**Kick-off: 1U CubeSat nanosatellite, released by hand**

A university space laboratory wants an Earth-imaging 1U CubeSat that a space station crew member carries outside on a tether and throws into orbit. No dispenser is involved. We supply the satellite and the tether hook it hangs from, one set a year.

**Mission**
- Photograph the ground in visible and near-infrared light.
- Send data at 0.5 W near 437 MHz, the licensed frequency.
- Turn itself through 30° within a minute to aim.
- Keep working through each 36-minute night.

**Size and mass**
- Body 100 mm each way over its faces, as the 1U standard asks. Antenna, fittings and fasteners may stand out.
- Satellite no heavier than 1.33 kg without the hook.

**Crew handling**
- The crew's strap is 19 mm webbing. The whole tether line must carry 220 N.
- Everything is worked in pressurised gloves, with no more than 25 N on any one control. No edge may cut a glove.
- The hook must not open through a single accidental push.

**Safety before release**
- Nothing may switch on until the crew arms it, even in sunlight.
- The battery must stay cut off if any one inhibit fails.
- A snag of 100 N on the arming control must not arm it.
- The laboratory must be able to charge the battery and load software with the satellite closed and disarmed.

**Environment**
- Vacuum, -30 to 70 °C.
- Launch vibration of 0.04 g²/Hz from 20 to 2,000 Hz.

**Making**
Our own small milling and electronics workshop builds it. The mills have three axes, and one set a year rules out moulds and press tools. Assembly is by hand on a bench, and the customer may ask us to open the satellite again before delivery.

# The design

**1. What the loads come to**

- Launch: √(0.04 × 1,980) = 8.9 g rms, so 27 g at three sigma. On 1 kg that is about 260 N, before any resonance raises it.
- Tether: 220 N. I take the taut loop as a triangle with 35° sides. Each of its two anchorages then sees 110 N outward and 110 × (1 + sin 35°)/cos 35° = 211 N toward the other, 238 N in all.
- Turning: a 1 kg, 100 mm cube has about 0.0017 kg m². Turning 30° in 60 s needs 4 × 0.0017 × 0.52/60² ≈ 1 µN m.

**2. A frame of flat pieces around a stack**

A body milled from one block would need cutters reaching 48 mm deep from each end, and the boards could enter only from an end. Panels alone can't carry the load, because 1.6 mm FR4 holds no useful M2.5 thread. I use two milled side frames, 7 mm thick, joined by four milled cross ribs, all in 6061-T6. The FR4 panels screw on outside at 48.4 mm from the centre, which makes 100 mm.

Five 86 mm boards and a battery tray thread onto four 3 mm stainless rods. Spacers, boards, tray and a 0.5 mm shim fill the 80 mm between the ribs. The shims are chosen at assembly to take up the boards' tolerance. A backplane with edge slots would need another board and card guides, so a stack-through bus does that job.

**3. Aiming without moving parts**

Reaction wheels would turn faster, but they bring bearings into vacuum and still need coils to unload them. Three air-core coils behind the right, front and top panels suffice for turns across the field. A large one gives 250 turns × 0.0056 m² × 0.065 A = 0.09 A m². In a 30 µT field that is 2.7 µN m against the 1 µN m needed. The top coil is narrower, to clear the ribs' lugs, and gives about 2.5 µN m. There is no motor, reducer or bearing. A 4 by 2 mm magnet in one lower rib aligns the cube passively; at an estimated 0.025 A m² it can take 0.75 µN m from the coils. No coil can turn the cube about the field line itself.

**4. Power**

Five faces carry two solar cells each, 4.8 V and 0.5 A. The sixth is left to the cameras. Two 18650 cells hold 2 × 2.6 Ah × 3.7 V = 19 Wh. A night with computer, sensors, heater and transmitter all on takes about 3.1 W × 0.6 h = 1.9 Wh. A charge guard stops charging outside 2 to 43 °C, and a 1 W foil heater lies under the cells.

**5. Arming by a latched tab**

A toggle can be knocked and a screwed plug is slow in gloves, so an acetal tab slides out of the rear face. While in, it presses two microswitches wired in series with the battery. The first also grounds the solar supply. A third must hold the solar chargers off while the tab is in. Its place and leads have still to be worked out, since the two leave 16 mm before the next rod's spacer and a switch is 18.5 mm long. The model below lacks this switch, the port's supply for programming, the folded blades' cover and rounded edges on the tether brackets; all four must be in it before release. A ball plunger holds the tab, and two latches catch behind the frame's post until both are pinched. Each barb overlaps the post by 0.9 mm, so a snag gives 100/(2 × 0.9 × 3.5) = 16 MPa of bearing.

A 14-way port in the bottom face reaches the battery on its own side of the switches, so charging works with the tab in. Programming that way is missed: the port must first feed the controllers 3.3 V that can't reach the transmitter. Which bus lines carry it, and what blocks it from the radio's supply, have still to be worked out and then tested.

**6. Cameras and antenna**

Two serial cameras look down through one milled, black-anodised bracket, one behind an infrared-cut filter and one behind an infrared-pass filter.

A single quarter-wave rod would use the cube as its ground, and 100 mm is only 0.15 of a wavelength. I choose a 320 mm dipole of 0.15 mm spring steel, which unfolds by its own spring and needs no power. Folded to a 21 mm radius it sees 200,000 × 0.15/(2 × 21) ≈ 715 MPa, and hardened strip yields at about 1,500. One blade is rolled to a 220 mm bow. A milled laminate clamp insulates the roots. An 8.1 nH coil in each leg cancels most of the estimated reactance, and a ferrite bead chokes the cable's braid.

**7. Tether line**

Two 3 mm aluminium angle brackets sit on the top edges, each with one M2.5 screw into a frame and one into a rib. The inward pull pries on the front screw with about 211 × 9/6 = 320 N, which 5.4 mm of thread takes. A 19 mm aramid loop joins the brackets. The crew's 19 mm strap goes through the hook's 10 by 30 mm tail slot.

A plain sprung gate would open at one push. Here a finger on a squeeze lever blocks the gate, so opening takes two different motions. Finger and gate meet on a 15° slope, which a push on the gate can't cam open. Frame, gate, lever and finger are 7075-T6. Beside the lever spring's bore the spine bends at 220 × 18 × 6.5/456 ≈ 56 MPa, far below the 500 or so at which 7075-T6 yields. Gate, finger and both pins carry a 15 µm PTFE film, since bare metal rubs badly in vacuum.

**8. Wiring**

Most leads run between the boards' edges and the panels. Each panel has a keyed six-way plug and a loop long enough to lay the panel aside. The heater's plug alone has seven ways, so it can't change places with a panel's.

**Making**

- Milled: side frames, ribs, camera bracket, tray, tab, tab cover, antenna clamp, tether brackets and the hook's four main pieces. The hook pieces are tumbled to dull their edges.
- Turned: rods, spacers, filter rings, pivot pins.
- Etched FR4: panels and boards. The top, bottom, left and right panels, which form the cube's edges, are then filed round along their outer edges.
- Cut from sheet or strip: shield can and battery straps (then folded), cell links, antenna blades, gaskets, pads, cell films.
- Wound or coiled: torque coils, hook springs. Sewn: loop and strap.
- Bought: solar and battery cells, cameras, filters, switches, ball plunger, connectors, fasteners.

**Assembly**

1. Build the camera unit, boards, battery tray and panels as separate groups.
2. Stand the rods in the lower ribs. Stack imaging, control, power, battery, attitude and radio, then shim, and add the upper ribs and nuts.
3. Screw on the side frames, then the bottom, front and rear panels.
4. Push in the tab before the battery is plugged in. Set its ball plunger and close the left panel.
5. Fit the top panel and antenna, plug in the battery, and close the right panel last.
6. Sew the loop through the loose brackets and screw them on. Build the hook and clip it to the loop.

For service, take off the right panel first and unplug the battery.

**Check against the brief**

| Target | Verdict |
|---|---|
| 100 mm body | Met over the panels; cells and sensors stand up to 1.1 mm proud of them, where the 1U standard allows 6.5 mm |
| 1.33 kg | To be tested; estimate 1.0 kg |
| Two-band pictures | Met by two cameras |
| 437 MHz, 0.5 W | To be tested; the match needs measuring on the finished cube |
| 30° in a minute | Met across a 30 µT field, about 45 s with the magnet working against the coils, and slower where the field is weaker; missed about the field line, where it must wait for the orbit to change the field. Will the laboratory accept that wait, or pay for reaction wheels, for which room has still to be found in the full stack? |
| 36-minute night | Met from a charged battery, 1.9 of 19 Wh; night after night only if heater and transmitter are rationed |
| 220 N tether | To be tested by a proof pull on loop, brackets and hook |
| 25 N on controls | Tab estimated at 11 to 18 N and its latches at 5 N each, to be tested. Lever about 3 N at its tail, but over 25 N within 11 mm of its pivot, so its grooves end 21 mm from it (25 × 11/21 = 13 N). Gate about 18 N at 60 mm from its pivot, but over 25 N within 43 mm of it, so its grooves start 51 mm from it (25 × 43/51 = 21 N). Nearer the pivots both are left smooth, and still take more |
| No cutting edges | Missed as drawn at the tether brackets, to be tested elsewhere; panel edges and the thin blades are the doubtful places. Square FR4 and bare 0.15 mm steel could cut a glove, so the cube's edges have a 0.5 mm radius, and polyimide tape is folded over the blades' edges from the clamp to the tip; the antenna is matched with its tape on. The tether brackets' rims and webbing eyes are still drawn square and must be rounded too |
| Hook needs two motions | Met: the lever must be squeezed before the gate, on the opposite side, can be pushed in |
| Dead until armed | Missed as drawn: the solar chargers come alive in sunlight. With both switches sound no load starts, but the battery's own protection and charge guard stay live |
| One inhibit failed | Met for the battery. Only the first switch grounds the solar supply, so its failure would let sunlight start the computer |
| 100 N snag | To be tested |
| Charge and program while disarmed | Met for charging; programming missed as drawn, since the controllers' own supply is off |
| Temperature, vacuum, vibration | To be tested; the body vents through its panel gaps. 18650 cells are commonly rated for only -20 to 60 °C, so a heat balance must show that they stay within that, or cells with a wider range must be chosen |
| One a year, three-axis mills, no moulds or press tools | Met |

Two more points stay open. One squarely lit face collects at most 2.4 W × 0.93 h = 2.2 Wh in a 56-minute day, and its charger passes on only 0.45 A × 3.7 V × 0.93 h = 1.5 Wh, so heater and transmitter can't run all the time. The control board's software, still to be written, must hold the mean load over the 92-minute orbit below 1.5/1.53 = 1.0 W. It must shed more as the battery runs down, since converter losses and sun on the cameras' face leave less. The folded blades also need a fabric cover for the trip outside. That need is missed until the cover's cut, its fastening and its release in gloves are worked out.

design.py (build123d, millimetres) builds the pieces and their assembly, and ends with product, the parts list, where each made piece names the folder of its shop programs. Its other words: bodies: what moves as one, the first standing still; joins: how the copies of a body hold; joints: a tree, each at 0 in the pose drawn; after: joints that move first; holds_by: the pair that keeps a setting, or hand, or load; lifted: off the floor for this move; stops: copies that meet at the end of a range; followers: pushed along until they touch; springs: their two ends; cables: drawn only; order: each copy with the way it comes from, and how far; show: about six seconds of the product at work; comes_out: pulls right out; slack: loose by nature, but captive; slings: cloth or cord fast to two bodies; limbs: a latch, tab or flap that bends as part of its piece; yearly: how many are made in a year; spec: the ratings, loads, sizes and flows of such a product; drives: what moves each axis. Part 1 of 3:

FILE: design.py
"""Chasqui I: a hand-released 1U imaging nanosatellite, with the tether hook that carries it outside."""

from math import copysign, cos, hypot, radians, sin, tan

from build123d import *


UP = (Align.CENTER, Align.CENTER, Align.MIN)
DOWN = (Align.CENTER, Align.CENTER, Align.MAX)
BOTH = (1, -1)

# Fasteners: head diameter, head height and key of ISO 4762; ISO 10642 M2.5; holes
# Every screw, nut and ring is locked with low-outgassing adhesive
CAP_HEADS = {2: (3.8, 2, 1.5), 2.5: (4.5, 2.5, 2), 3: (5.5, 3, 2.5)}
SCREW, SCREW_CLEAR, SINK_D = 2.5, 2.9, 5.6
SMALL_SCREW = 2
TAP_DRILL = {2: 1.6, 2.5: 2.05, 3: 2.5, 4: 3.3}
NUT_AF, NUT_H = 5.5, 2.4
WASHER_T = 0.5

# Cube: CubeSat 1U, 100 mm each way; it stands on the heads of its four bottom screws
CUBE = 100
HALF = CUBE / 2
BOARD_T = 1.6
INNER = HALF - BOARD_T
CENTRE_Z = HALF + CAP_HEADS[SCREW][1]
VENT_GAP = 0.2
PANEL_NARROW = 2 * (INNER - VENT_GAP)
PANEL_R = 0.8
PANEL_EDGE = 0.5  # rounds the cube's edges for gloves
SCREW_U, SCREW_V, SIDE_SCREW_V = 44, 38, 45

# Solar face: u runs toward the cells' tabs, v toward the sun sensor
CELL_W, CELL_L, CELL_CROP, CELL_T = 40, 80, 13.5, 0.3
CELL_U = (-25, 18)
FILM_T, FILM_RIM = 0.2, 0.6
CELL_TOP = FILM_T + CELL_T
TAB_W, TAB_L, TAB_H, TAB_LAP, TAB_PITCH = 3, 5.5, 0.9, 0.7, 20
CORNER_TAB_L = 12
TAPE_L, TAPE_W, TAPE_T, TAPE_V = 8, 4, 0.1, 10.5
SUN_L, SUN_W, SUN_V = 25, 4, 45.3
SUN_FINGER, SUN_FINGER_PITCH = (23, 0.3, 0.05), 1.4
TEMP_AT = (1, -43.5)
LENS_PITCH, LENS_WINDOW = 26, 21  # on the bottom face

# Frame
POST, RAIL, LEDGE, WINDOW_R = 7, 8.4, 1, 3
FRAME_IN = INNER - POST
STACK_END = INNER - RAIL
RIB_END = FRAME_IN + LEDGE
RIB_SCREW_X, RIB_SCREW_Z = 37, 44.6
LUG_T, LUG_X, LUG_Y, BOSS_Y = 3, 33, 26, 36
EDGE_TAP, EDGE_DRILL = 7.2, 8.2
EARTH_LAND = 6  # plated round the stack boards' holes; anodise is masked off the ribs' lugs and ends, the frames' ledges, the brackets' screw seats and all threads

# Stack, with a PC/104 bus of 2.54 mm pitch
ROD_D, ROD_L, ROD_THREAD, ROD_END, ROD_CLEAR = 3, 93, 7, 0.4, 3.2
ROD_X, ROD_Y = 36.5, 30.5
RODS = [(a * ROD_X, b * ROD_Y) for a in BOTH for b in BOTH]
SPACER_D, SPACER_L, LONG_SPACER_L, SPACER_EDGE = 6, 9, 19, 0.3
SHIM_T = 0.5  # chosen at assembly, so that the stack just fills the frame whatever the boards measure
BOARD, BOARD_CORNER = 86, 6
PITCH = SPACER_L + BOARD_T
IMAGING_Z = -STACK_END + SPACER_L
CONTROL_Z = IMAGING_Z + PITCH
POWER_Z = CONTROL_Z + PITCH
TRAY_Z = POWER_Z + PITCH
ATTITUDE_Z = TRAY_Z + LONG_SPACER_L
RADIO_Z = ATTITUDE_Z + PITCH
TOP_SPACER_L = STACK_END - SHIM_T - RADIO_Z - BOARD_T
BUS_Y, BUS_PITCH, BUS_ROWS, BUS_HOLE = -38, 2.54, 20, 1
BUS_PIN, BUS_TAIL, BUS_GAP = 0.64, 6.6, 0.5
CAN_L, CAN_W, CAN_H, CAN_T, CAN_BEND, CAN_AT = 44, 32, 5, 0.3, 0.5, (-2, 8)
COAX_AT, COAX_H, CAN_NOTCH = (27, 0), 2.5, (2.4, 1)

# Service port in the bottom face, 2 x 7 ways at 2.54 mm: it charges and reads the battery while the pull tab is in; to program the controllers then, it still lacks their 3.3 V supply
PORT_AT, PORT_ROWS, PORT_H, PORT_TAIL, PORT_WINDOW = (-23, -20), 7, 18.7, 3, (19.5, 6.5, 1)

# Harness plugs: Molex PicoBlade, 1.25 mm pitch; (x, y, turn), the mouth toward -y at no turn
PLUG_PITCH, PLUG_H, PLUG_MOUTH, PLUG_BACK, PLUG_GRIP = 1.25, 3.4, 2.6, 4.2, 0.04
SOCKET_OUT, SOCKET_STEP, SOCKET_RISE, SOCKET_END = 34.4, 18, 14, 20
WIRE_Z = POWER_Z + BOARD_T + PLUG_H / 2
PANEL_SOCKETS = {"top": (SOCKET_STEP, SOCKET_END, 180), "front": (SOCKET_STEP, WIRE_Z, 90), "rear": (0, SOCKET_RISE, 0),
                 "left": (SOCKET_RISE, -SOCKET_STEP, -90), "right": (SOCKET_RISE, -SOCKET_STEP, -90), "bottom": (-SOCKET_STEP, -SOCKET_END, 0)}
POWER_SOCKETS = {"top": (SOCKET_STEP, SOCKET_OUT, 180), "front": (SOCKET_OUT, -SOCKET_STEP, 90), "rear": (0, SOCKET_OUT, 180),
                 "left": (-SOCKET_OUT, -SOCKET_STEP, -90), "right": (SOCKET_OUT, SOCKET_STEP, 90), "bottom": (-SOCKET_STEP, SOCKET_OUT, 180)}
BATTERY_SOCKET, HEATER_SOCKET, INHIBIT_SOCKET = (SOCKET_OUT, 0, 90), (-SOCKET_OUT, -2, -90), (-SOCKET_OUT, 14, -90)
COIL_SOCKETS = {"right": (SOCKET_OUT, -6, 90), "front": (SOCKET_OUT, -SOCKET_STEP, 90), "top": (-10, SOCKET_OUT, 180)}
CAMERA_SOCKETS = [(a * LENS_PITCH / 2, 28, 0) for a in BOTH]

# Torque coils: 250 turns of 0.18 mm copper, 44 to 50 ohm, about 0.09 A m2 at 3.3 V
COIL_MEAN, TOP_COIL_MEAN, COIL_W, COIL_T, COIL_R = 75, 59, 4, 2.5, 6
MAGNET_D, MAGNET_H = 4, 2

# Cameras with M12 lenses, behind filters held by M16 x 0.5 rings
CAMERA_PCB, CAMERA_PCB_T, CAMERA_SCREW = 21, 1, 8
HOLDER_D, HOLDER_H, HOLDER_EARS = 14, 9, (4, 21, 3)  # S-mount holder, its screws 18 apart
LENS_D, LENS_H, LENS_HEAD_D, LENS_HEAD_H = 12, 17, 14, 4
HOLDER_BORE, EAR_SLOT, LENS_BORE, FILTER_LIP = 14.6, (5.4, 3.5), 12.4, 0.8
STAND_L, STAND_W, STAND_H = 48, 22, 5
FLANGE_L, FLANGE_W, FLANGE_T, FLANGE_SCREWS = 66, 24, 3, (58, 14)
BARREL_D, BARREL_H, FILTER_SEAT = 20, 19, 13.5
CAMERA_WINDOW = (50, 23)
FILTER_D, FILTER_T, GASKET_T, GASKET_SET = 15, 1, 0.5, 0.4
RING_D, RING_PITCH, RING_H, RING_BORE, RING_TAP, RING_EDGE, RING_SLOT = 16, 0.5, 3.6, 11.5, 4.5, 0.35, (1.5, 0.8)

# Battery of two 18650 cells and its inhibit switches, with heights from the tray's top
BATTERY_D, BATTERY_L, BATTERY_X, BATTERY_Y = 18.4, 65, 5, 9.8
TRAY_T, TRAY_L, TRAY_ARM, BED_DEPTH = 4, 50, 7, 2.8
HEATER_T, HEATER_L = 0.3, 44
BED_R = BATTERY_D / 2 + HEATER_T
BATTERY_Z = BED_R - BED_DEPTH
STRAP_T, STRAP_W, STRAP_BEND, STRAP_PITCH, STRAP_SPAN, STRAP_FOOT, STRAP_SCREW_Y = 0.8, 8, 1, 30, 39, 30, 26
PAD_T, PAD_SET, PAD_L = 1.5, 1, 32
STRAP_H = BATTERY_Z + BATTERY_D / 2 + PAD_SET
LINK_L, LINK_W, LINK_T, LINK_HOLE = 28, 7, 0.3, 1.2
PLUS_LINK_L, FUSE_L, FUSE_W, FUSE_T, FUSE_Y = 10, 10, 3.4, 0.7, 7
THERMISTOR, THERMISTOR_X = (5, 2.4, 1.6), -19
SWITCH_L, SWITCH_H, SWITCH_T, SWITCH_FOOT, SWITCH_HOLES, SWITCH_SCREW, SWITCH_POST = 18.5, 7, 5.3, 2.5, 13, 3, (2.95, 1.5)  # Omron D2HW-C
PLUNGER_D, PLUNGER_L, PLUNGER_OFF, LUG_PITCH, LUG_L = 2, 4, 2.9, 4, 3.5
PLUNGER_TOP, PLUNGER_FREE = 5.75, 7.2  # from the switch's holes: it trips at 6.4 +- 0.2 and bottoms at 5.1
PULL_X, PULL_T, PULL_W, PULL_L, PULL_TAPER = -44.8, 3.5, 7, 61, (7, 1.5)
PULL_SEAT, PULL_PLAY = 0.05, 0.15  # to the fence and the floor; to the other wall and the cover
PULL_Z = TRAY_Z + SWITCH_T - PULL_PLAY - PULL_W / 2
GROOVE_W, GROOVE_DEPTH = PULL_SEAT + PULL_T + PULL_PLAY, PULL_SEAT + PULL_W + PULL_PLAY - SWITCH_T
PULL_SLOT, PULL_TRAVEL = (4, 17, 1.3), 65
# Two latches lock the tab behind the frame's post against 100 N: it comes out only if both are pinched, with 5 N each. Their x runs outward from the panel's face
STEM_X, STEM_NECK, STEM_W, STEM_STEP, STEM_RIB_L, STEM_RIB_H = -14.5, 4, 5.8, 1.5, 22, 1.2
LATCH_NOSE, LATCH_IN, LATCH_OUT, LATCH_KNEE, LATCH_ROOT, LATCH_T, LATCH_R = -13.5, 4.5, 7.5, (3, 7), 25, 2.3, 2.5
BARB_X, BARB_Y, BARB_LAND, BARB_RAMP, LATCH_RANGE = FRAME_IN - HALF - 0.3, 9.4, 0.5, 30, 3.5
PINCH_FOOT, PINCH_X, PINCH_H = 0.5, (1.5, 9), 2
GRIP_L, GRIP_W, GRIP_R, GRIP_HOLE, GRIP_HOLE_X = 34, 23, 6, 4, 29.5
SHELF_X, SHELF_Y = (-47.9, -34), -12.5
FENCE_H, FENCE_X, FENCE_Y = 5, PULL_X - PULL_T / 2 - PULL_SEAT, (-11, 33)
SWITCH_X, SWITCH_Y = PULL_X + PULL_T / 2 + PLUNGER_TOP, (17, -2.5)
COVER_T, COVER_Y, COVER_STEP = 3, (-8, 34), (-40.5, 27)
# An M4 ball plunger, GN 615, holds the tab by a notch in either edge until it is pulled with 11 to 18 N
DETENT_Y, DETENT_D, DETENT_L, DETENT_SLOT, BALL_D, BALL_STROKE = 13.5, 4, 9, (0.6, 1), 2.5, 0.8
NOTCH_DEPTH, NOTCH_SLOPE, NOTCH_R = 0.8, 35, 0.8
BALL_Z = PULL_Z + PULL_W / 2 - NOTCH_DEPTH + BALL_D / 2 / cos(radians(NOTCH_SLOPE))

# Antenna: a half-wave dipole for 437 MHz
ANTENNA_X, ANTENNA_SPAN = 45, 320
FEED_GAP, FEED_HOLE, FEED_WINDOW, FEED_BORE, FEED_POCKET, FEED_DEPTH = 4, 4.1, 5.6, 3.7, (4, 10, 1.6), 6  # the lead's U.FL plug passes panel and rib
# So close to the cube the dipole is 42 - j56 ohm; a coil in each leg brings it to a VSWR under 1.5 from 430 to 444 MHz, and is spread to trim
MATCH_COIL, MATCH_WIRE, MATCH_Y = (2.1, 1.5, 1.8), 0.3, 3.1
BLADE_W, BLADE_HOLE, BLADE_TIP_R, BLADE_SAG_R, BLADE_TIP = 6.5, 4, 1.5, 220, 4
SPIGOT_D, SPIGOT_H, SPIGOT_BORE = 3.8, 0.6, 2.7
CHOKE_D, CHOKE_BORE, CHOKE_L = 3.5, 1.3, 12.7  # 200 ohm on the braid
BLADE_T = 0.15
BLADE_L = (ANTENNA_SPAN - FEED_GAP) / 2
CLAMP_L, CLAMP_W, CLAMP_R, CLAMP_SCREW_Y, BASE_H, CAP_H = 36, 8.5, 1.5, 13.5, 9, 2.7
CAP_LIP, CAP_PLAY, CAP_EDGE = 1, 0.1, 0.3
BLADE_Z = HALF + BASE_H
FEED_Z = BLADE_Z - FEED_DEPTH
FOLD_Y = 54  # where the blades fold over the cube's edges when stowed

# Tether brackets: x from the cube's middle; legs from its edge
BRACKET_T, BRACKET_X, BRACKET_TOP, BRACKET_LEG, BRACKET_R, BRACKET_EDGE = 3, (-61, -41), 16, 25, 1.5, 0.6
EYE_X, EYE_W, EYE_TOP, EYE_LEG = -55.2, 3.6, 11.5, 20
BRACKET_TIP_R, BRACKET_CROP = 3, 11  # both legs stay 1.4 clear of the cells' live tabs

# Webbing: each fold is (straight run before it, angle, inner radius, slant of the crease)
WEB_W, WEB_T = 19, 1.2
LAP = 45
STITCH_L, STITCH_W, STITCH_ROWS, THREAD_W, THREAD_H = 39, 14, 5, 0.6, 0.25
SEAM_Y, SEAM_W, SEAM_H = 7.5, 0.4, 0.1  # a seam runs inside each edge of the loop
LOOP_START, LOOP_END = (-58, 23, 40.3), 54
LOOP_FOLDS = [(46, 8, 20, 0), (12.5, -42, 4, 0), (5.5, 34, 4, 0), (4.5, 180, 3, -16), (20.4, -50, 4, 11), (9.2, -47, 10, 43), (8.4, 70, 3, 16), (8.8, 101, 3, 45),
              (9.8, 89, 6, 1), (4.4, -37, 10, -7), (15.8, -116, 6, 55), (14, 180, 3, 0), (2.3, 34, 4, 0), (5.5, -42, 4, 0), (3.5, 8, 20, 0)]
TETHER_START, TETHER_TURN = (-431.7, -52.2), 22
TETHER_FOLDS = [(41, 9, 20, 0), (51, -45, 4, 0), (11.1, 36, 4, 0), (10, 108, 2.5, 0), (14, 72, 2.5, 0), (9.5, 40, 4, 0), (13.2, -31, 4, 0)]

# Tether hook: x from the tail to the bow, y from the gate to the spine; corners are (x, y, radius)
HOOK_AT, HOOK_PITCH, HOOK_ROLL, HOOK_YAW = (-329, -5, 10.6), 13, 17, -2
HOOK_T, HOOK_EDGE, FINGER_T, SLOT_W = 12, 0.5, 5, 5.4
HOOK_BREAK = 0.25  # on the lever's cheeks and lips and the fork's mouth; all four pieces of the hook are then tumbled
GATE_PIVOT, LEVER_PIVOT = (34, -18), (110.5, 35)
SPINE_IN, THROAT, SPINE_TOP, GATE_OUT, GATE_IN, NOSE_X = 14.5, 21, 24.5, -27.5, -20.5, 201
HOOK_OUTLINE = [(0, -14, 5), (17, GATE_OUT, 6), (43.5, GATE_OUT, 9), (43.5, -14.5, 9), (38, -6.5, 15), (38, SPINE_IN, 15), (133, SPINE_IN, 5),
                (143, THROAT, 6), (245, THROAT, 20), (245, -20, 20), (NOSE_X, -20, 1.5), (NOSE_X, -30, 1.5), (256.5, -30, 30), (256.5, 32, 30),
                (120, 32, 4), (114, 42, 6), (103.5, 42, 7), (103.5, SPINE_TOP, 4), (12, SPINE_TOP, 5), (0, 11.5, 8)]
TAIL_SLOT, TAIL_SLOT_AT, TAIL_SLOT_R = (10, 30), (8.8, -0.5), 4
TAIL_HOLE, TAIL_HOLE_AT = 10.5, (29, 15)
FORK_X, FORK_FLOOR, FORK_W, KNUCKLE_T = (25, 48), -6, 7.2, 7
FINGER_SLOT, TOE_SLOT_X = (99, 128), 137
NOSE_FLOOR, NOSE_SLOT_X, NOSE_SLOT_R = -26, 210, 12.5
TONGUE_T, TONGUE_RAMP = 3.6, (2.5, 1.3)  # the gate's tip finds the nose from 2.2 to either side
FLUTE_X, FLUTE_DEPTH = (171, 203), 3
SCALLOP_AT, SCALLOP_R, SCALLOP_SLOPE, SCALLOP_DEPTH = (225, 0.5), 25.5, 30, 4
PIN_D, PIN_PLAY, PIN_HEAD_D, PIN_HEAD_H, PIN_RIM, PIN_SLOT, PIN_END_PLAY = 5, 0.07, 10.5, 2.5, 1, (1, 1.2), 0.1
PIN_END, PIN_SCREW, PIN_TAP, PIN_DRILL = 0.3, 3, 6.5, 8
GATE_T, GATE_END, GATE_SHOULDER_R, GATE_POST_STEP, GATE_RANGE = 10, NOSE_X - 1.5, 10.7, -3.5, 12
GATE_OUTLINE = [(29.2, -22.8, 4.7), (37, -22.8, 4), (43, GATE_OUT, 2), (GATE_END, GATE_OUT, 0), (GATE_END, NOSE_FLOOR, 1.4), (209, NOSE_FLOOR, 1),
                (209, GATE_IN, 1), (125.5, GATE_IN, 3), (120.5, 0.5, 0.5), (112, -1.8, 0.5), (112.5, GATE_IN, 3), (59, GATE_IN, 12), (43.7, -8.3, 0.5), (37.5, -15.2, 1.5), (35, -13.2, 1), (29.2, -13.2, 4.7)]
GRIP_PITCH, GRIP_DEPTH, GATE_GRIP, LEVER_GRIP = 3, 0.7, (86, 20), (17, 25)  # grips: first groove, count; they keep off the pivots, where a push takes over 25 N
LEVER_T, LEVER_PLAY, LEVER_TOP, LEVER_WEB, LEVER_TAIL, LEVER_RANGE = 17, 0.2, 45, 42.5, 13.5, 10.6
LEVER_OUTLINE = [(LEVER_TAIL, 25.5, 4), (117.5, 25.5, 2), (117.5, 37.5, 5), (109.5, LEVER_TOP, 0), (LEVER_TAIL, LEVER_TOP, 1)]
# The post and the finger meet on a 15 degree slope, so a push on the gate runs behind the lever's pivot and holds the lock shut
# The finger's flank is a cam for the post: the gate's 760 N mm push the lever aside, and the hook shuts and locks at a friction of up to 1.1 (0.9 with both springs 10% off)
DRY_FILM = 0.015  # air-cured PTFE on gate, finger and both pins keeps that friction under 0.2 in vacuum
FINGER_OUTLINE = [(117, -0.15, 0.5), (121, 1, 0.5), (120.5, SPINE_IN, 0), (120.5, SPINE_TOP, 1.5), (133, SPINE_TOP, 0.5), (133, 28, 1), (119, 29, 2), (115.5, 39, 4),
                  (108, LEVER_WEB, 2), (90, LEVER_WEB, 0.5), (90, 34, 2), (114, 26, 4), (114, 9, 20)]
FINGER_SCREW_X = 95.5
GATE_SPRING = dict(wire=1.6, outer=8.4, active_coils=12, free_length=33, fitted_length=28)  # 76 N and 440 MPa shut, 108 N and 630 MPa open
GATE_SPRING_ARM, GATE_SPRING_BACK, GATE_SPRING_TURN, GATE_SPRING_HOLE, GATE_SPRING_ENTRY = 10, 0.7, 48, 9, 8
LEVER_SPRING = dict(wire=0.8, outer=8, active_coils=13, free_length=33, fitted_length=24)  # 7 to 10 N
LEVER_SPRING_X, LEVER_SPRING_HOLE, LEVER_SPRING_SEAT = 84, 9, 1
LEVER_SPRING_FOOT = LEVER_WEB + LEVER_SPRING_SEAT - LEVER_SPRING["fitted_length"]


def outline(corners):
    """A face through corners (x, y, radius)."""
    with BuildSketch(mode=Mode.PRIVATE) as sketch:
        Polygon(*[c[:2] for c in corners], align=None)
        for x, y, radius in corners:
            if radius:
                fillet(sketch.vertices().sort_by_distance((x, y, 0))[0], radius)
    return sketch.sketch


def both_faces(part):
    """The edges of a plate's top and bottom faces."""
    flats = part.faces().filter_by(Plane.XY).group_by(Axis.Z)
    return flats[0].edges() + flats[-1].edges()


# Frame


def make_side_frame():
    with BuildPart() as frame:
        with BuildSketch():
            Rectangle(2 * INNER, 2 * INNER)
            RectangleRounded(2 * FRAME_IN, 2 * STACK_END, WINDOW_R, mode=Mode.SUBTRACT)
            with Locations((-PULL_X, PULL_Z)):
                RectangleRounded(*PULL_SLOT, mode=Mode.SUBTRACT)
            with GridLocations(2 * SCREW_U, 2 * SCREW_V, 2, 2):
                Circle(SCREW / 2, mode=Mode.SUBTRACT)
        extrude(amount=POST)
        with GridLocations(0, 2 * STACK_END + RAIL, 1, 2):  # the ribs sit on these ledges
            Box(CUBE, RAIL, LEDGE, align=UP, mode=Mode.SUBTRACT)
        with Locations((0, 0, POST)), GridLocations(2 * RIB_SCREW_X, 2 * RIB_SCREW_Z, 2, 2):
            CounterSinkHole(SCREW_CLEAR / 2, SINK_D / 2, counter_sink_angle=90)
        for side in BOTH:
            with Locations(Plane((side * INNER, 0, SIDE_SCREW_V - FRAME_IN), (0, 1, 0), (side, 0, 0))), GridLocations(2 * SCREW_U, 0, 2, 1):
                Hole(SCREW / 2, EDGE_TAP)
                Hole(TAP_DRILL[SCREW] / 2, EDGE_DRILL)
    return frame.part


def make_cross_rib():
    with BuildPart() as rib:
        with BuildSketch(Plane.XY.offset(STACK_END)):
            half = [(INNER, RIB_END, 0), (LUG_X, RIB_END, 0), (LUG_X, LUG_Y, WINDOW_R), (FRAME_IN, LUG_Y, WINDOW_R)]
            add(outline(half + [(x, -y, r) for x, y, r in reversed(half)]))
        extrude(amount=RAIL)
        with BuildSketch(Plane.XY.offset(STACK_END + LUG_T)):  # room for the rod nuts and their socket
            with Locations((FRAME_IN - BOSS_Y / 2, 0)):
                RectangleRounded(BOSS_Y, 2 * BOSS_Y, WINDOW_R)
        extrude(amount=RAIL, mode=Mode.SUBTRACT)
        for x, y, d in ((ROD_X, ROD_Y, ROD_CLEAR), (SCREW_U, SCREW_V, SCREW), (ANTENNA_X, CLAMP_SCREW_Y, SCREW)):
            with Locations((x, y, INNER), (x, -y, INNER)):
                Hole(d / 2)
        with Locations((ANTENNA_X, 0, INNER)):  # for the antenna lead or the magnet
            Hole(FEED_HOLE / 2)
        with Locations(Pos(RIB_SCREW_X, 0, RIB_SCREW_Z) * Rot(90, 0, 0)):
            Cylinder(SCREW / 2, 2 * RIB_END, mode=Mode.SUBTRACT)
    return rib.part


def make_stack_rod():
    with BuildPart() as rod:
        Cylinder(ROD_D / 2, ROD_L)
        chamfer(rod.edges().filter_by(GeomType.CIRCLE), ROD_END)
    return rod.part


def spacer(length):
    with BuildPart() as tube:
        Cylinder(SPACER_D / 2, length, align=UP)
        chamfer(tube.edges().filter_by(GeomType.CIRCLE), SPACER_EDGE)
        Hole(ROD_CLEAR / 2)
    return tube.part


def make_spacer():
    return spacer(SPACER_L)


def make_long_spacer():
    return spacer(LONG_SPACER_L)


def make_top_spacer():
    return spacer(TOP_SPACER_L)


def make_stack_shim():
    with BuildPart() as shim:  # DIN 988
        Cylinder(SPACER_D / 2, SHIM_T, align=UP)
        Hole(ROD_D / 2 + 0.05)
    return shim.part


# Panels


def panel(length, width, screw_v, holes=(), window=None):
    with BuildPart() as board:
        with BuildSketch():
            RectangleRounded(length, width, PANEL_R)
            with GridLocations(2 * SCREW_U, 2 * screw_v, 2, 2):
                Circle(SCREW_CLEAR / 2, mode=Mode.SUBTRACT)
            for u, v, d in holes:
                with Locations((u, v)):
                    Circle(d / 2, mode=Mode.SUBTRACT)
            if window:
                at, sizes = window
                with Locations(at):
                    RectangleRounded(*sizes, mode=Mode.SUBTRACT)
        extrude(amount=BOARD_T)
        if width == CUBE:  # these panels form the cube's edges; front and rear lie flush between them
            fillet(board.faces().sort_by(Axis.Z)[-1].outer_wire().edges(), PANEL_EDGE)
    return board.part


def make_top_panel():
    return panel(CUBE, CUBE, SCREW_V, [(ANTENNA_X, 0, FEED_WINDOW), *[(ANTENNA_X, a * CLAMP_SCREW_Y, SCREW_CLEAR) for a in BOTH]])


def make_front_panel():
    return panel(PANEL_NARROW, PANEL_NARROW, SCREW_V)


def make_rear_panel():
    return panel(PANEL_NARROW, PANEL_NARROW, SCREW_V, window=((-PULL_X, PULL_Z), PULL_SLOT))


def make_side_panel():
    return panel(PANEL_NARROW, CUBE, SIDE_SCREW_V)


def make_camera_panel():
    return panel(CUBE, CUBE, SCREW_V, [(a * LENS_PITCH / 2, 0, LENS_WINDOW) for a in BOTH], ((PORT_AT[0], -PORT_AT[1]), PORT_WINDOW))


# Tabs lie on a cell's edge, their x pointing away from it
CELL_TABS = [Pos(CELL_W / 2, k * TAB_PITCH) for k in (-1, 0, 1)]
CORNER_TABS = [Pos((CELL_CROP - CELL_W) / 2, a * (CELL_L - CELL_CROP) / 2) * Rot(0, 0, a * 135) for a in BOTH]
SUN_TABS = [Pos(0, SUN_V) * Rot(0, 0, turn) * Pos(SUN_L / 2, 0) for turn in (0, 180)]


def cell_outline():
    x, y = CELL_W / 2, CELL_L / 2
    return outline([(x, -y, 0), (x, y, 0), (CELL_CROP - x, y, 0), (-x, y - CELL_CROP, 0), (-x, CELL_CROP - y, 0), (CELL_CROP - x, -y, 0)])


def make_solar_cell():
    with BuildPart() as cell:
        extrude(cell_outline(), amount=CELL_T)
    return cell.part


def make_cell_film():
    with BuildPart() as film:
        with BuildSketch():
            add(cell_outline())
            offset(amount=FILM_RIM, kind=Kind.INTERSECTION)
            for places, length in ((CELL_TABS, TAB_L), (CORNER_TABS, CORNER_TAB_L)):
                with Locations(*places), Locations((TAB_W / 2 - TAB_LAP, 0)):
                    Rectangle(TAB_W, length + 1, mode=Mode.SUBTRACT)
        extrude(amount=FILM_T)
    return film.part


def solder_tab(length):
    """A foil tab under its bead of solder, stepping up onto the edge of a cell."""
    with BuildPart() as tab:
        with BuildSketch():
            with Locations((TAB_W / 2 - TAB_LAP, 0)):
                RectangleRounded(TAB_W, length, 1.2)
        extrude(amount=TAB_H)
        fillet(tab.edges().group_by(Axis.Z)[-1], 0.35)
        Box(TAB_W, length, CELL_TOP, align=(Align.MAX, Align.CENTER, Align.MIN), mode=Mode.SUBTRACT)
    return tab.part


def make_cell_tab():
    return solder_tab(TAB_L)


def make_corner_tab():
    return solder_tab(CORNER_TAB_L)


def make_bypass_diode():
    return solder_tab(CORNER_TAB_L)


def make_edge_tape():
    """A strip of polyimide tape over a cell's edge."""
    under = [(-TAPE_W / 2, CELL_TOP), (0, CELL_TOP), (2 * FILM_RIM, 0), (TAPE_W / 2, 0)]
    with BuildPart() as tape:
        with BuildSketch(Plane.XZ):
            Polygon(*under, *[(x, z + TAPE_T) for x, z in reversed(under)], align=None)
        extrude(amount=TAPE_L / 2, both=True)
    return tape.part


def make_sun_sensor():
    with BuildPart() as strip:
        Box(SUN_L, SUN_W, CELL_TOP, align=UP)
        with Locations((0, 0, CELL_TOP)), GridLocations(0, SUN_FINGER_PITCH, 1, 2):  # its two contact fingers
            Box(*SUN_FINGER, align=UP)
    return strip.part


def make_temperature_sensor():
    with BuildPart() as chip:  # SOT-23
        Box(2.9, 1.3, 1.1, align=UP)
        with Locations((-0.95, -0.9), (0.95, -0.9), (0, 0.9)):
            Box(0.45, 0.7, 0.5, align=UP)
    return chip.part


def coil(mean):
    with BuildPart() as winding:
        with BuildSketch():
            RectangleRounded(mean + COIL_W, COIL_MEAN + COIL_W, COIL_R + COIL_W / 2)
            RectangleRounded(mean - COIL_W, COIL_MEAN - COIL_W, COIL_R - COIL_W / 2, mode=Mode.SUBTRACT)
        extrude(amount=-COIL_T)
        fillet(both_faces(winding.part), 0.6)
    return winding.part


def make_torque_coil():
    return coil(COIL_MEAN)


def make_top_torque_coil():
    return coil(TOP_COIL_MEAN)


def make_magnet():
    with BuildPart() as magnet:
        Cylinder(MAGNET_D / 2, MAGNET_H, align=UP)
    return magnet.part


# Boards and their connectors


def stack_board(imaging=False):
    with BuildPart() as board:
        with BuildSketch() as blank:
            Rectangle(BOARD, BOARD)
            chamfer(blank.vertices(), BOARD_CORNER)
            with Locations(*RODS):
                Circle(ROD_CLEAR / 2, mode=Mode.SUBTRACT)
            with Locations((0, BUS_Y)), GridLocations(BUS_PITCH, BUS_PITCH, BUS_ROWS, 2):
                Circle(BUS_HOLE / 2, mode=Mode.SUBTRACT)
            if imaging:
                RectangleRounded(*CAMERA_WINDOW, 1, mode=Mode.SUBTRACT)
                with GridLocations(*FLANGE_SCREWS, 2, 2):
                    Circle(SCREW_CLEAR / 2, mode=Mode.SUBTRACT)
                with Locations(PORT_AT), GridLocations(BUS_PITCH, BUS_PITCH, PORT_ROWS, 2):
                    Circle(BUS_HOLE / 2, mode=Mode.SUBTRACT)
        extrude(amount=BOARD_T)
    return board.part


def make_imaging_board():
    return stack_board(imaging=True)


def make_control_board():
    return stack_board()


def make_power_board():
    return stack_board()


def make_attitude_board():
    return stack_board()


def make_radio_board():
    return stack_board()


def bus_socket(height, rows=BUS_ROWS, tail=BUS_TAIL):
    """PC/104 stack-through socket, two rows at 2.54 mm: its tails plug into the one below."""
    with BuildPart() as socket:
        Box(rows * BUS_PITCH, 2 * BUS_PITCH - 0.1, height, align=UP)
        with GridLocations(BUS_PITCH, BUS_PITCH, rows, 2):
            Box(BUS_PIN, BUS_PIN, tail, align=DOWN)
        with Locations((0, 0, height)), GridLocations(BUS_PITCH, BUS_PITCH, rows, 2):
            Box(BUS_HOLE, BUS_HOLE, BUS_TAIL - BOARD_T, align=DOWN, mode=Mode.SUBTRACT)
    return socket.part


def make_bus_socket():
    return bus_socket(SPACER_L - BUS_GAP)


def make_tall_bus_socket():
    return bus_socket(SPACER_L + LONG_SPACER_L - BUS_GAP)


def make_service_socket():
    return bus_socket(PORT_H, PORT_ROWS, PORT_TAIL)  # one way is plugged as a key


def plug_nose(ways, grip=0):
    """What enters the socket, with the rib that keys it."""
    with BuildPart(mode=Mode.PRIVATE) as nose:
        with Locations((0, -PLUG_MOUTH, PLUG_H / 2)):
            Box(ways * PLUG_PITCH + 0.7 + grip, 3.2, 2.2, align=(Align.CENTER, Align.MIN, Align.CENTER))
            with Locations((0, 0, 1.1)):
                Box(1, 3.2, 0.6, align=(Align.CENTER, Align.MIN, Align.CENTER))
    return nose.part


def lead_socket(ways):
    width = ways * PLUG_PITCH + 1.75
    with BuildPart() as socket:
        with Locations((0, -0.5)):
            Box(width, 4.2, PLUG_H, align=UP)
            Box(width + 3.4, 2.2, 0.3, align=UP)
        with Locations((0, 2.1)), GridLocations(PLUG_PITCH, 0, ways, 1):
            Box(0.3, 1, 0.3, align=UP)
        add(plug_nose(ways), mode=Mode.SUBTRACT)
    return socket.part


def lead_plug(ways):
    with BuildPart() as plug:
        with Locations((0, -PLUG_MOUTH, PLUG_H / 2)):
            Box(ways * PLUG_PITCH + 1.75, PLUG_BACK - PLUG_MOUTH, PLUG_H - 0.2, align=(Align.CENTER, Align.MAX, Align.CENTER))
        add(plug_nose(ways, PLUG_GRIP))
    return plug.part


def make_seven_way_socket():
    return lead_socket(7)


def make_seven_way_plug():
    return lead_plug(7)


def make_six_way_socket():
    return lead_socket(6)


def make_six_way_plug():
    return lead_plug(6)


def make_four_way_socket():
    return lead_socket(4)


def make_four_way_plug():
    return lead_plug(4)


def make_two_way_socket():
    return lead_socket(2)


def make_two_way_plug():
    return lead_plug(2)


def make_coaxial_connector():
    with BuildPart() as pair:  # U.FL socket with its plug
        Box(2.6, 2.6, 0.4, align=UP)
        Cylinder(1.2, COAX_H, align=UP)
        with Locations((0, 0, COAX_H)):
            Box(3.5, 1.6, 1.4, align=(Align.MIN, Align.CENTER, Align.MAX))
    return pair.part


def make_shield_can():
    corner = CAN_BEND + CAN_T
    with BuildPart() as can:
        for plane, span, length in ((Plane.XZ, CAN_L, CAN_W), (Plane.YZ, CAN_W, CAN_L)):
            with BuildSketch(plane):
                add(outline([(span / 2, 0, 0), (span / 2, CAN_H, corner), (-span / 2, CAN_H, corner), (-span / 2, 0, 0), (CAN_T - span / 2, 0, 0),
                             (CAN_T - span / 2, CAN_H - CAN_T, CAN_BEND), (span / 2 - CAN_T, CAN_H - CAN_T, CAN_BEND), (span / 2 - CAN_T, 0, 0)]))
            extrude(amount=length / 2 - corner - CAN_BEND, both=True)
        with Locations((CAN_L / 2, COAX_AT[1] - CAN_AT[1])):  # the antenna's track passes under the wall
            Box(4 * CAN_T, *CAN_NOTCH, align=UP, mode=Mode.SUBTRACT)
    return can.part


# Cameras


def make_camera_bracket():
    with BuildPart() as bracket:
        with BuildSketch():
            RectangleRounded(FLANGE_L, FLANGE_W, 3)
        extrude(amount=-FLANGE_T)
        with BuildSketch():  # the cameras' stand rises through the board's window
            RectangleRounded(STAND_L, STAND_W, 1)
        extrude(amount=STAND_H)
        with GridLocations(*FLANGE_SCREWS, 2, 2):
            Hole(SCREW / 2)
        with GridLocations(LENS_PITCH, 0, 2, 1):
            Cylinder(BARREL_D / 2, BARREL_H, align=DOWN)
            with Locations((0, 0, STAND_H)):
                CounterBoreHole(LENS_BORE / 2, HOLDER_BORE / 2, STAND_H + FILTER_SEAT - FILTER_LIP)
                Box(EAR_SLOT[0], STAND_W, EAR_SLOT[1], align=DOWN, mode=Mode.SUBTRACT)
            with Locations((CAMERA_SCREW, CAMERA_SCREW, STAND_H), (-CAMERA_SCREW, -CAMERA_SCREW, STAND_H)):
                Hole(SMALL_SCREW / 2)
            with Locations((0, 0, -BARREL_H)):
                Cylinder((RING_D - RING_PITCH) / 2, BARREL_H - FILTER_SEAT, align=UP, mode=Mode.SUBTRACT)
                Cylinder(RING_D / 2, RING_TAP, align=UP, mode=Mode.SUBTRACT)
    return bracket.part


def camera():
    with BuildPart() as module:
        with BuildSketch():
            RectangleRounded(CAMERA_PCB, CAMERA_PCB, 1)
            with Locations((CAMERA_SCREW, CAMERA_SCREW), (-CAMERA_SCREW, -CAMERA_SCREW)):
                Circle(SMALL_SCREW / 2 + 0.1, mode=Mode.SUBTRACT)
        extrude(amount=CAMERA_PCB_T)
        Cylinder(HOLDER_D / 2, HOLDER_H, align=DOWN)
        Box(*HOLDER_EARS, align=DOWN)
        Cylinder(LENS_D / 2, LENS_H, align=DOWN)  # M12 barrel
        with Locations((0, 0, -LENS_H)):
            Cylinder(LENS_HEAD_D / 2, LENS_HEAD_H, align=UP)
            Cone(4.5, 2, 1.5, align=UP, mode=Mode.SUBTRACT)
    return module.part


def make_visible_camera():
    return camera()


def make_infrared_camera():
    return camera()


def glass():
    with BuildPart() as disc:
        Cylinder(FILTER_D / 2, FILTER_T, align=DOWN)
    return disc.part


def make_infrared_cut_filter():
    return glass()


def make_infrared_pass_filter():
    return glass()


def make_filter_gasket():
    with BuildPart() as gasket:
        Cylinder(FILTER_D / 2, GASKET_T)
        Hole(RING_BORE / 2)
    return gasket.part


def make_filter_ring():
    with BuildPart() as ring:
        Cylinder(RING_D / 2, RING_H, align=DOWN)
        chamfer(ring.edges().filter_by(GeomType.CIRCLE), RING_EDGE)
        Hole(RING_BORE / 2)
        with Locations((0, 0, -RING_H)):  # for the ring spanner
            Box(RING_D, *RING_SLOT, align=UP, mode=Mode.SUBTRACT)
    return ring.part


# Battery and inhibits

STRAP_SCREWS = [(BATTERY_X + a * STRAP_PITCH / 2, b * STRAP_SCREW_Y) for a in BOTH for b in BOTH]
SWITCH_SCREWS, SWITCH_POSTS = ([(SWITCH_X, y + a * SWITCH_HOLES / 2) for y in SWITCH_Y] for a in BOTH)


def make_battery_tray():
    out, edge, tip, r = ROD_Y + TRAY_ARM / 2, ROD_Y - TRAY_ARM / 2, ROD_X + TRAY_ARM / 2, TRAY_ARM / 2 - 0.1
    left, right = BATTERY_X - TRAY_L / 2, BATTERY_X + TRAY_L / 2
    with BuildPart() as tray:
        with BuildSketch():
            add(outline([(tip, -out, r), (tip, -edge, r), (right, -edge, 4), (right, edge, 4), (tip, edge, r), (tip, out, r), (SHELF_X[0], out, 1),
                         (SHELF_X[0], SHELF_Y, 1), (SHELF_X[1], SHELF_Y, 2), (SHELF_X[1], edge, 4), (left, edge, 4), (left, -edge, 4), (-tip, -edge, r), (-tip, -out, r)]))
        extrude(amount=-TRAY_T)
        with Locations(*RODS):
            Cylinder(SPACER_D / 2, SPACER_L, align=DOWN)
            Hole(ROD_CLEAR / 2)
        with BuildSketch(Plane.YZ.offset(BATTERY_X)):
            with Locations((BATTERY_Y, BATTERY_Z), (-BATTERY_Y, BATTERY_Z)):
                Circle(BED_R)
        extrude(amount=TRAY_L / 2, both=True, mode=Mode.SUBTRACT)
        with Locations((FENCE_X + GROOVE_W / 2, 0)):  # the pull tab's groove
            Box(GROOVE_W, BOARD, GROOVE_DEPTH, align=DOWN, mode=Mode.SUBTRACT)
        with BuildSketch():  # the fence backs the tab against the switches' plungers
            with Locations(((SHELF_X[0] + FENCE_X) / 2, sum(FENCE_Y) / 2)):
                RectangleRounded(FENCE_X - SHELF_X[0], FENCE_Y[1] - FENCE_Y[0], 0.6)
        extrude(amount=FENCE_H)
        with Locations(*STRAP_SCREWS):
            Hole(SCREW / 2)
        with Locations(*SWITCH_SCREWS, *SWITCH_POSTS):
            Hole(SWITCH_SCREW / 2)
    return tray.part


def make_tab_cover():
    """Lies on the two switches, roofs the pull tab's groove and carries its detent."""
    (x0, x1), (y0, y1), (x, y) = SHELF_X, COVER_Y, COVER_STEP
    with BuildPart() as cover:
        with BuildSketch():
            add(outline([(x0, y0, 1), (x1, y0, 1), (x1, y, 1), (x, y, 3), (x, y1, 1), (x0, y1, 1)]))
        extrude(amount=COVER_T)
        with Locations(*SWITCH_SCREWS):
            Hole(ROD_CLEAR / 2)
        with Locations((PULL_X, DETENT_Y)):
            Hole(DETENT_D / 2)
    return cover.part


def make_battery_cell():
    with BuildPart() as cell:
        Cylinder(BATTERY_D / 2, BATTERY_L - 1.2, align=UP)
        chamfer(cell.edges().filter_by(GeomType.CIRCLE), 0.45)
        Cylinder(3.3, BATTERY_L, align=UP)
    return cell.part


def make_battery_heater():
    with BuildPart() as foil:
        with BuildSketch(Plane.YZ):
            with Locations((BATTERY_Y, BATTERY_Z), (-BATTERY_Y, BATTERY_Z)):
                Circle(BED_R)
            with Locations((0, HEATER_T)):
                Rectangle(BOARD, BOARD, align=(Align.CENTER, Align.MIN), mode=Mode.SUBTRACT)
            Rectangle(BATTERY_Y, HEATER_T, align=(Align.CENTER, Align.MIN))
            with Locations((BATTERY_Y, BATTERY_Z), (-BATTERY_Y, BATTERY_Z)):
                Circle(BATTERY_D / 2, mode=Mode.SUBTRACT)
        extrude(amount=HEATER_L / 2, both=True)
    return foil.part


def make_battery_thermistor():
    with BuildPart() as bead:
        with Locations((0, 0, -0.1)):
            Box(*THERMISTOR, align=UP)
        fillet(bead.edges().group_by(Axis.Z)[-1], 0.7)
        with Locations((0, 0, -BATTERY_D / 2)):  # it is bedded on a cell's can
            Cylinder(BATTERY_D / 2, BATTERY_L, rotation=(0, 90, 0), mode=Mode.SUBTRACT)
    return bead.part


def make_battery_strap():
    y, top, wide = STRAP_SPAN / 2, STRAP_H + STRAP_T, STRAP_BEND + STRAP_T
    half = [(y, STRAP_H, STRAP_BEND), (y, 0, wide), (STRAP_FOOT, 0, 0), (STRAP_FOOT, STRAP_T, 0), (y + STRAP_T, STRAP_T, STRAP_BEND), (y + STRAP_T, top, wide)]
    with BuildPart() as strap:
        with BuildSketch(Plane.YZ):
            add(outline(half + [(-a, b, r) for a, b, r in reversed(half)]))
        extrude(amount=STRAP_W / 2, both=True)
        with GridLocations(0, 2 * STRAP_SCREW_Y, 1, 2):
            Hole(SCREW_CLEAR / 2)
    return strap.part


def make_battery_pad():
    with BuildPart() as pad:
        with BuildSketch():
            RectangleRounded(STRAP_W, PAD_L, 1)
        extrude(amount=PAD_T)
    return pad.part


def link(length):
    with BuildPart() as strip:
        with BuildSketch():
            RectangleRounded(length, LINK_W, 2)
            Circle(LINK_HOLE / 2, mode=Mode.SUBTRACT)
        extrude(amount=LINK_T)
    return strip.part


def make_cell_link():
    return link(LINK_L)


def make_plus_link():
    return link(PLUS_LINK_L)


def make_cell_fuse():
    """A resettable strap fuse: one tab is welded to a cell's plus, the other to the plus link."""
    with BuildPart() as strap:
        Box(FUSE_L, FUSE_W, FUSE_T, align=UP)
    return strap.part


def make_inhibit_switch():
    with BuildPart() as case:
        with BuildSketch():
            with Locations((0, SWITCH_H / 2 - SWITCH_FOOT)):
                RectangleRounded(SWITCH_L, SWITCH_H, 1)
            with Locations((SWITCH_HOLES / 2, 0)):
                Circle(ROD_CLEAR / 2, mode=Mode.SUBTRACT)
        extrude(amount=SWITCH_T)
        with Locations((-SWITCH_HOLES / 2, 0)):
            Cylinder(SWITCH_POST[0] / 2, SWITCH_POST[1], align=DOWN)
        with Locations((0, -SWITCH_FOOT - LUG_L / 2, SWITCH_T / 2)), GridLocations(LUG_PITCH, 0, 3, 1):
            Box(0.4, LUG_L, 1.8)
        with Locations(Pos(PLUNGER_OFF, PLUNGER_TOP, SWITCH_T / 2) * Rot(-90, 0, 0)):
            Cylinder(PLUNGER_D / 2 + 0.05, PLUNGER_L + 0.7, align=DOWN, mode=Mode.SUBTRACT)
    return case.part


def make_switch_plunger():
    with BuildPart() as plunger:
        with Locations(Pos(PLUNGER_OFF, PLUNGER_TOP, SWITCH_T / 2) * Rot(-90, 0, 0)):
            Cylinder(PLUNGER_D / 2, PLUNGER_L, align=DOWN)
        fillet(plunger.edges().sort_by(Axis.Y)[-1], 0.8)
    return plunger.part


def make_detent_body():
    with BuildPart() as body:
        Cylinder(DETENT_D / 2, DETENT_L, align=UP)
        Cylinder(BALL_D / 2 + 0.03, BALL_D + BALL_STROKE, align=UP, mode=Mode.SUBTRACT)
        with Locations((0, 0, DETENT_L)):
            Box(DETENT_D, *DETENT_SLOT, align=DOWN, mode=Mode.SUBTRACT)
    return body.part


def make_detent_ball():
    with BuildPart() as ball:
        Sphere(BALL_D / 2)
    return ball.part


def make_pull_tab():
    """It goes in either way round: both edges have a notch and a latch, and its tip tapers on all four sides."""
    (run, fall), edge, notch, flank = PULL_TAPER, PULL_W / 2, DETENT_Y - HALF, NOTCH_DEPTH / tan(radians(NOTCH_SLOPE))
    back, barb = GRIP_W / 2, BARB_X - BARB_LAND
    blade = [(-PULL_L, edge - fall, 0), (run - PULL_L, edge, 0), (notch - flank, edge, 0), (notch, edge - NOTCH_DEPTH, NOTCH_R), (notch + flank, edge, 0), (STEM_X - STEM_STEP, edge, 0)]
    stem = [(STEM_X, STEM_NECK / 2, 1), (0, STEM_W / 2, 0), (LATCH_ROOT, STEM_W / 2, LATCH_R)]  # a pinched latch stops on it
    # A latch springs from the grip outboard of its barb, so a pull draws it deeper into its catch
    latch = [(LATCH_ROOT, back - LATCH_T, LATCH_R), (LATCH_KNEE[1], back - LATCH_T, LATCH_R), (LATCH_KNEE[0], LATCH_IN, LATCH_R), (LATCH_NOSE, LATCH_IN, 0.5),
             (LATCH_NOSE, BARB_Y - (barb - LATCH_NOSE) * tan(radians(BARB_RAMP)), 0.5), (barb, BARB_Y, 0), (BARB_X, BARB_Y, 0), (BARB_X, LATCH_OUT, 0.75), (PINCH_FOOT, LATCH_OUT, 0.75)]
    grip = [(PINCH_X[0], back + PINCH_H, 1), (PINCH_X[1], back + PINCH_H, 1), (PINCH_X[1] + PINCH_H, back, LATCH_R), (GRIP_L, back, GRIP_R)]
    with BuildPart() as tab:
        with BuildSketch():
            half = blade + stem + latch + grip
            add(outline(half + [(x, -y, r) for x, y, r in reversed(half)]))
            with Locations((GRIP_HOLE_X, 0)):
                Circle(GRIP_HOLE / 2, mode=Mode.SUBTRACT)
        extrude(amount=PULL_T / 2, both=True)
        with Locations((0, 0, PULL_T / 2)):  # the stem's rib stops on the panel
            Box(STEM_RIB_L, STEM_W, STEM_RIB_H, align=(Align.MIN, Align.CENTER, Align.MIN))
        with BuildSketch(Plane.XZ):  # the ramps push the plungers in
            Polygon((-PULL_L, PULL_T / 2), (-PULL_L, PULL_T / 2 - fall), (run - PULL_L, PULL_T / 2), align=None)
            mirror(about=Plane.XZ)
        extrude(amount=PULL_W, both=True, mode=Mode.SUBTRACT)
    return tab.part


# Antenna


def make_ferrite_bead():
    """A choke balun on the coaxial lead, just under the feed; it also keeps the lead off the rib's hole."""
    with BuildPart() as bead:
        Cylinder(CHOKE_D / 2, CHOKE_L, align=DOWN)
        Hole(CHOKE_BORE / 2)
    return bead.part


def make_matching_coil():
    width, length, height = MATCH_COIL
    with BuildPart() as winding:  # five square turns
        with BuildSketch(Plane.XZ), Locations((0, height / 2)):
            RectangleRounded(width, height, 2 * MATCH_WIRE)
            RectangleRounded(width - 2 * MATCH_WIRE, height - 2 * MATCH_WIRE, MATCH_WIRE, mode=Mode.SUBTRACT)
        extrude(amount=length / 2, both=True)
    return winding.part


def make_antenna_base():
    with BuildPart() as base:
        with BuildSketch():
            RectangleRounded(CLAMP_W, CLAMP_L, CLAMP_R)
        extrude(amount=BASE_H)
        with Locations((0, 0, BASE_H)):
            with GridLocations(2 * BLADE_W, 0, 2, 1):  # rebates for the cap's lips
                Box(BLADE_W, CLAMP_L, CAP_LIP, align=DOWN, mode=Mode.SUBTRACT)
            with GridLocations(0, 2 * CLAMP_SCREW_Y, 1, 2):  # spigots hold the blades, and keep them off the screws
                Cylinder(SPIGOT_D / 2, SPIGOT_H, align=UP)
                Hole(SPIGOT_BORE / 2)
            Hole(FEED_BORE / 2)  # seat of the ferrite bead
        with BuildSketch(Plane.XY.offset(BASE_H)):  # room for the matching coils and their solder joints
            RectangleRounded(*FEED_POCKET)
        extrude(amount=-FEED_DEPTH, mode=Mode.SUBTRACT)
    return base.part


def make_antenna_cap():
    with BuildPart() as cap:
        with BuildSketch(Plane.XY.offset(-CAP_LIP)):
            RectangleRounded(CLAMP_W, CLAMP_L, CLAMP_R)
        extrude(amount=CAP_H + CAP_LIP)
        chamfer(cap.edges().group_by(Axis.Z)[-1], CAP_EDGE)
        Box(BLADE_W + 2 * CAP_PLAY, CLAMP_L, CAP_LIP, align=DOWN, mode=Mode.SUBTRACT)
        with GridLocations(0, 2 * CLAMP_SCREW_Y, 1, 2):  # room for the spigots
            Cylinder(BLADE_HOLE / 2, SPIGOT_H, align=UP, mode=Mode.SUBTRACT)
        with Locations((0, 0, CAP_H)), GridLocations(0, 2 * CLAMP_SCREW_Y, 1, 2):
            CounterSinkHole(SCREW_CLEAR / 2, SINK_D / 2, counter_sink_angle=90)
    return cap.part


BLADE_ROOT = (CLAMP_L - FEED_GAP) / 2 + 1
BLADE_SAG = (BLADE_L - BLADE_ROOT - BLADE_TIP) / radians(BLADE_SAG_R + BLADE_T / 2)

def make_antenna_blade():
    with BuildPart() as blade:
        with BuildSketch():
            add(outline([(0, -BLADE_W / 2, 0), (BLADE_L, -BLADE_W / 2, BLADE_TIP_R), (BLADE_L, BLADE_W / 2, BLADE_TIP_R), (0, BLADE_W / 2, 0)]))
            with Locations((CLAMP_SCREW_Y - FEED_GAP / 2, 0)):  # fits over the base's spigot
                Circle(BLADE_HOLE / 2, mode=Mode.SUBTRACT)
        extrude(amount=BLADE_T)
    return blade.part


def make_bowed_antenna_blade():
    # The same blank as the near blade, rolled to its bow
    hub = Axis((BLADE_ROOT, 0, -BLADE_SAG_R), (0, 1, 0))
    flat = make_antenna_blade()
    root = split(flat, Plane.YZ.offset(BLADE_ROOT), Keep.BOTTOM)
    tip = split(flat, Plane.YZ.offset(BLADE_L - BLADE_TIP), Keep.TOP)
    with BuildPart() as blade:
        add(root)
        revolve(root.faces().sort_by(Axis.X)[-1], hub, BLADE_SAG)
        add(tip.translate((BLADE_ROOT + BLADE_TIP - BLADE_L, 0, 0)).rotate(hub, BLADE_SAG))
    return blade.part


# Tether fitting


def make_near_tether_bracket():
    """Built on the cube's top front edge, which is its x axis."""
    x0, x1 = BRACKET_X
    with BuildPart() as bracket:
        with BuildSketch():
            add(outline([(x0, -BRACKET_T, 0), (x1, -BRACKET_T, 0), (x1, BRACKET_TOP, BRACKET_TIP_R), (x0, BRACKET_TOP, BRACKET_R)]))
        extrude(amount=BRACKET_T)
        with BuildSketch(Plane.XZ):
            add(outline([(x0, -BRACKET_LEG, BRACKET_R), (x1 - BRACKET_CROP, -BRACKET_LEG, BRACKET_R), (x1, BRACKET_CROP - BRACKET_LEG, BRACKET_R), (x1, 0, 0), (x0, 0, 0)]))
        extrude(amount=BRACKET_T)
        chamfer(bracket.edges().filter_by(Axis.X).group_by(Axis.Z)[-1].sort_by(Axis.Y)[0], BRACKET_EDGE)
        with BuildSketch():  # the webbing's slot runs round the corner
            with Locations((EYE_X, 0)):
                SlotOverall(2 * EYE_TOP, EYE_W, rotation=90)
        extrude(amount=BRACKET_T, mode=Mode.SUBTRACT)
        with BuildSketch(Plane.XZ):
            with Locations((EYE_X, 0)):
                RectangleRounded(EYE_W, 2 * EYE_LEG, BRACKET_R)
        extrude(amount=BRACKET_T, mode=Mode.SUBTRACT)
        with Locations((-SCREW_U, HALF - SCREW_V, BRACKET_T)):
            Hole(SCREW_CLEAR / 2, BRACKET_T)
        with Locations(Pos(-SCREW_U, -BRACKET_T, SCREW_V - HALF) * Rot(90, 0, 0)):
            Hole(SCREW_CLEAR / 2, BRACKET_T)
    return bracket.part


def make_far_tether_bracket():
    near = make_near_tether_bracket()
    with BuildPart() as bracket:
        add(near.mirror(Plane.XZ))
    return bracket.part


def round_fold(place, angle, radius, slant, share=1):
    """Where a strip is when it has gone that share of the way round a fold."""
    crease, mean = Vector(sin(radians(slant)), cos(radians(slant)), 0), radius + WEB_T / 2
    hub, drift = Vector(0, 0, copysign(mean, angle)), crease * mean * abs(radians(angle)) * tan(radians(slant))
    return place * Pos(hub + drift * share) * Location((0, 0, 0), crease, -angle * share) * Pos(-hub)


def past(folds):
    """Where a strip is after these folds."""
    place = Location()
    for run, *fold in folds:
        place = round_fold(place * Pos(run, 0, 0), *fold)
    return place


def lap_middle(folds, last_run):
    return past(folds) * Pos(last_run - LAP / 2, 0, 0)


def webbing(folds, last_run, y=0, width=WEB_W, thickness=WEB_T):
    """A straight strip that starts along x, centred on the xy plane, and is folded as listed; or a thread at y in such a strip."""

    def across(place, slant=0):
        near, far = (Vector(tan(radians(slant)), 1, 0) * (y + a * width / 2) for a in (-1, 1))
        thick = Vector(0, 0, thickness / 2)
        return place * Wire.make_polygon([near - thick, far - thick, far + thick, near + thick])

    place, lengths = Location(), []
    before = across(place)
    for run, angle, radius, slant in folds:
        steps = 4 + abs(angle) // 20
        turns = [round_fold(place * Pos(run, 0, 0), angle, radius, slant, k / steps) for k in range(steps + 1)]
        sections = [across(turn, slant) for turn in turns]
        lengths += [Solid.make_loft([before, sections[0]], ruled=True), Solid.make_loft(sections)]
        place, before = turns[-1], sections[-1]
    lengths.append(Solid.make_loft([before, across(place * Pos(last_run, 0, 0))], ruled=True))
    whole = lengths[0].fuse(*lengths[1:], glue=True)
    with BuildPart() as strip:
        add(whole)
    return strip.part


def make_tether_loop():
    return webbing(LOOP_FOLDS, LOOP_END)  # its ends lap midway between the brackets


def make_tether_strap():
    return webbing(TETHER_FOLDS, LAP)


def edge_seam(y):
    return webbing(LOOP_FOLDS[1:-1], LOOP_FOLDS[-1][0], y, SEAM_W, WEB_T + 2 * SEAM_H)


def make_upper_edge_seam():
    return edge_seam(SEAM_Y)


def make_lower_edge_seam():
    return edge_seam(-SEAM_Y)


def make_strap_seam():
    """Each row of the strap's lap runs on round its eye."""
    return webbing(TETHER_FOLDS[2:], (LAP - STITCH_L - THREAD_W) / 2, 0, SEAM_W, WEB_T + 2 * SEAM_H)


def make_lap_stitching():
    with BuildPart() as seam:
        with GridLocations(0, STITCH_W / (STITCH_ROWS - 1), 1, STITCH_ROWS):
            Box(STITCH_L, THREAD_W, THREAD_H, align=UP)
        with GridLocations(STITCH_L, 0, 2, 1):
            Box(THREAD_W, STITCH_W + THREAD_W, THREAD_H, align=UP)
    return seam.part


# Tether hook

GATE_SPRING_SEAT = Pos(*GATE_PIVOT) * Rot(0, 0, GATE_SPRING_TURN) * Pos(GATE_SPRING_ARM, -GATE_SPRING_BACK) * Rot(-90, 0, 0)
LEVER_SPRING_BASE = Pos(LEVER_SPRING_X, LEVER_SPRING_FOOT) * Rot(-90, 0, 0)
FINGER_SCREW = Pos(FINGER_SCREW_X, LEVER_TOP) * Rot(-90, 0, 0)


def grooves(first, count, y):
    """The V grooves of a grip along the edge at y."""
    with BuildSketch(mode=Mode.PRIVATE) as cuts:
        with Locations(*[(first + k * GRIP_PITCH, y) for k in range(count)]):
            RegularPolygon(GRIP_DEPTH, 4)
    return cuts.sketch
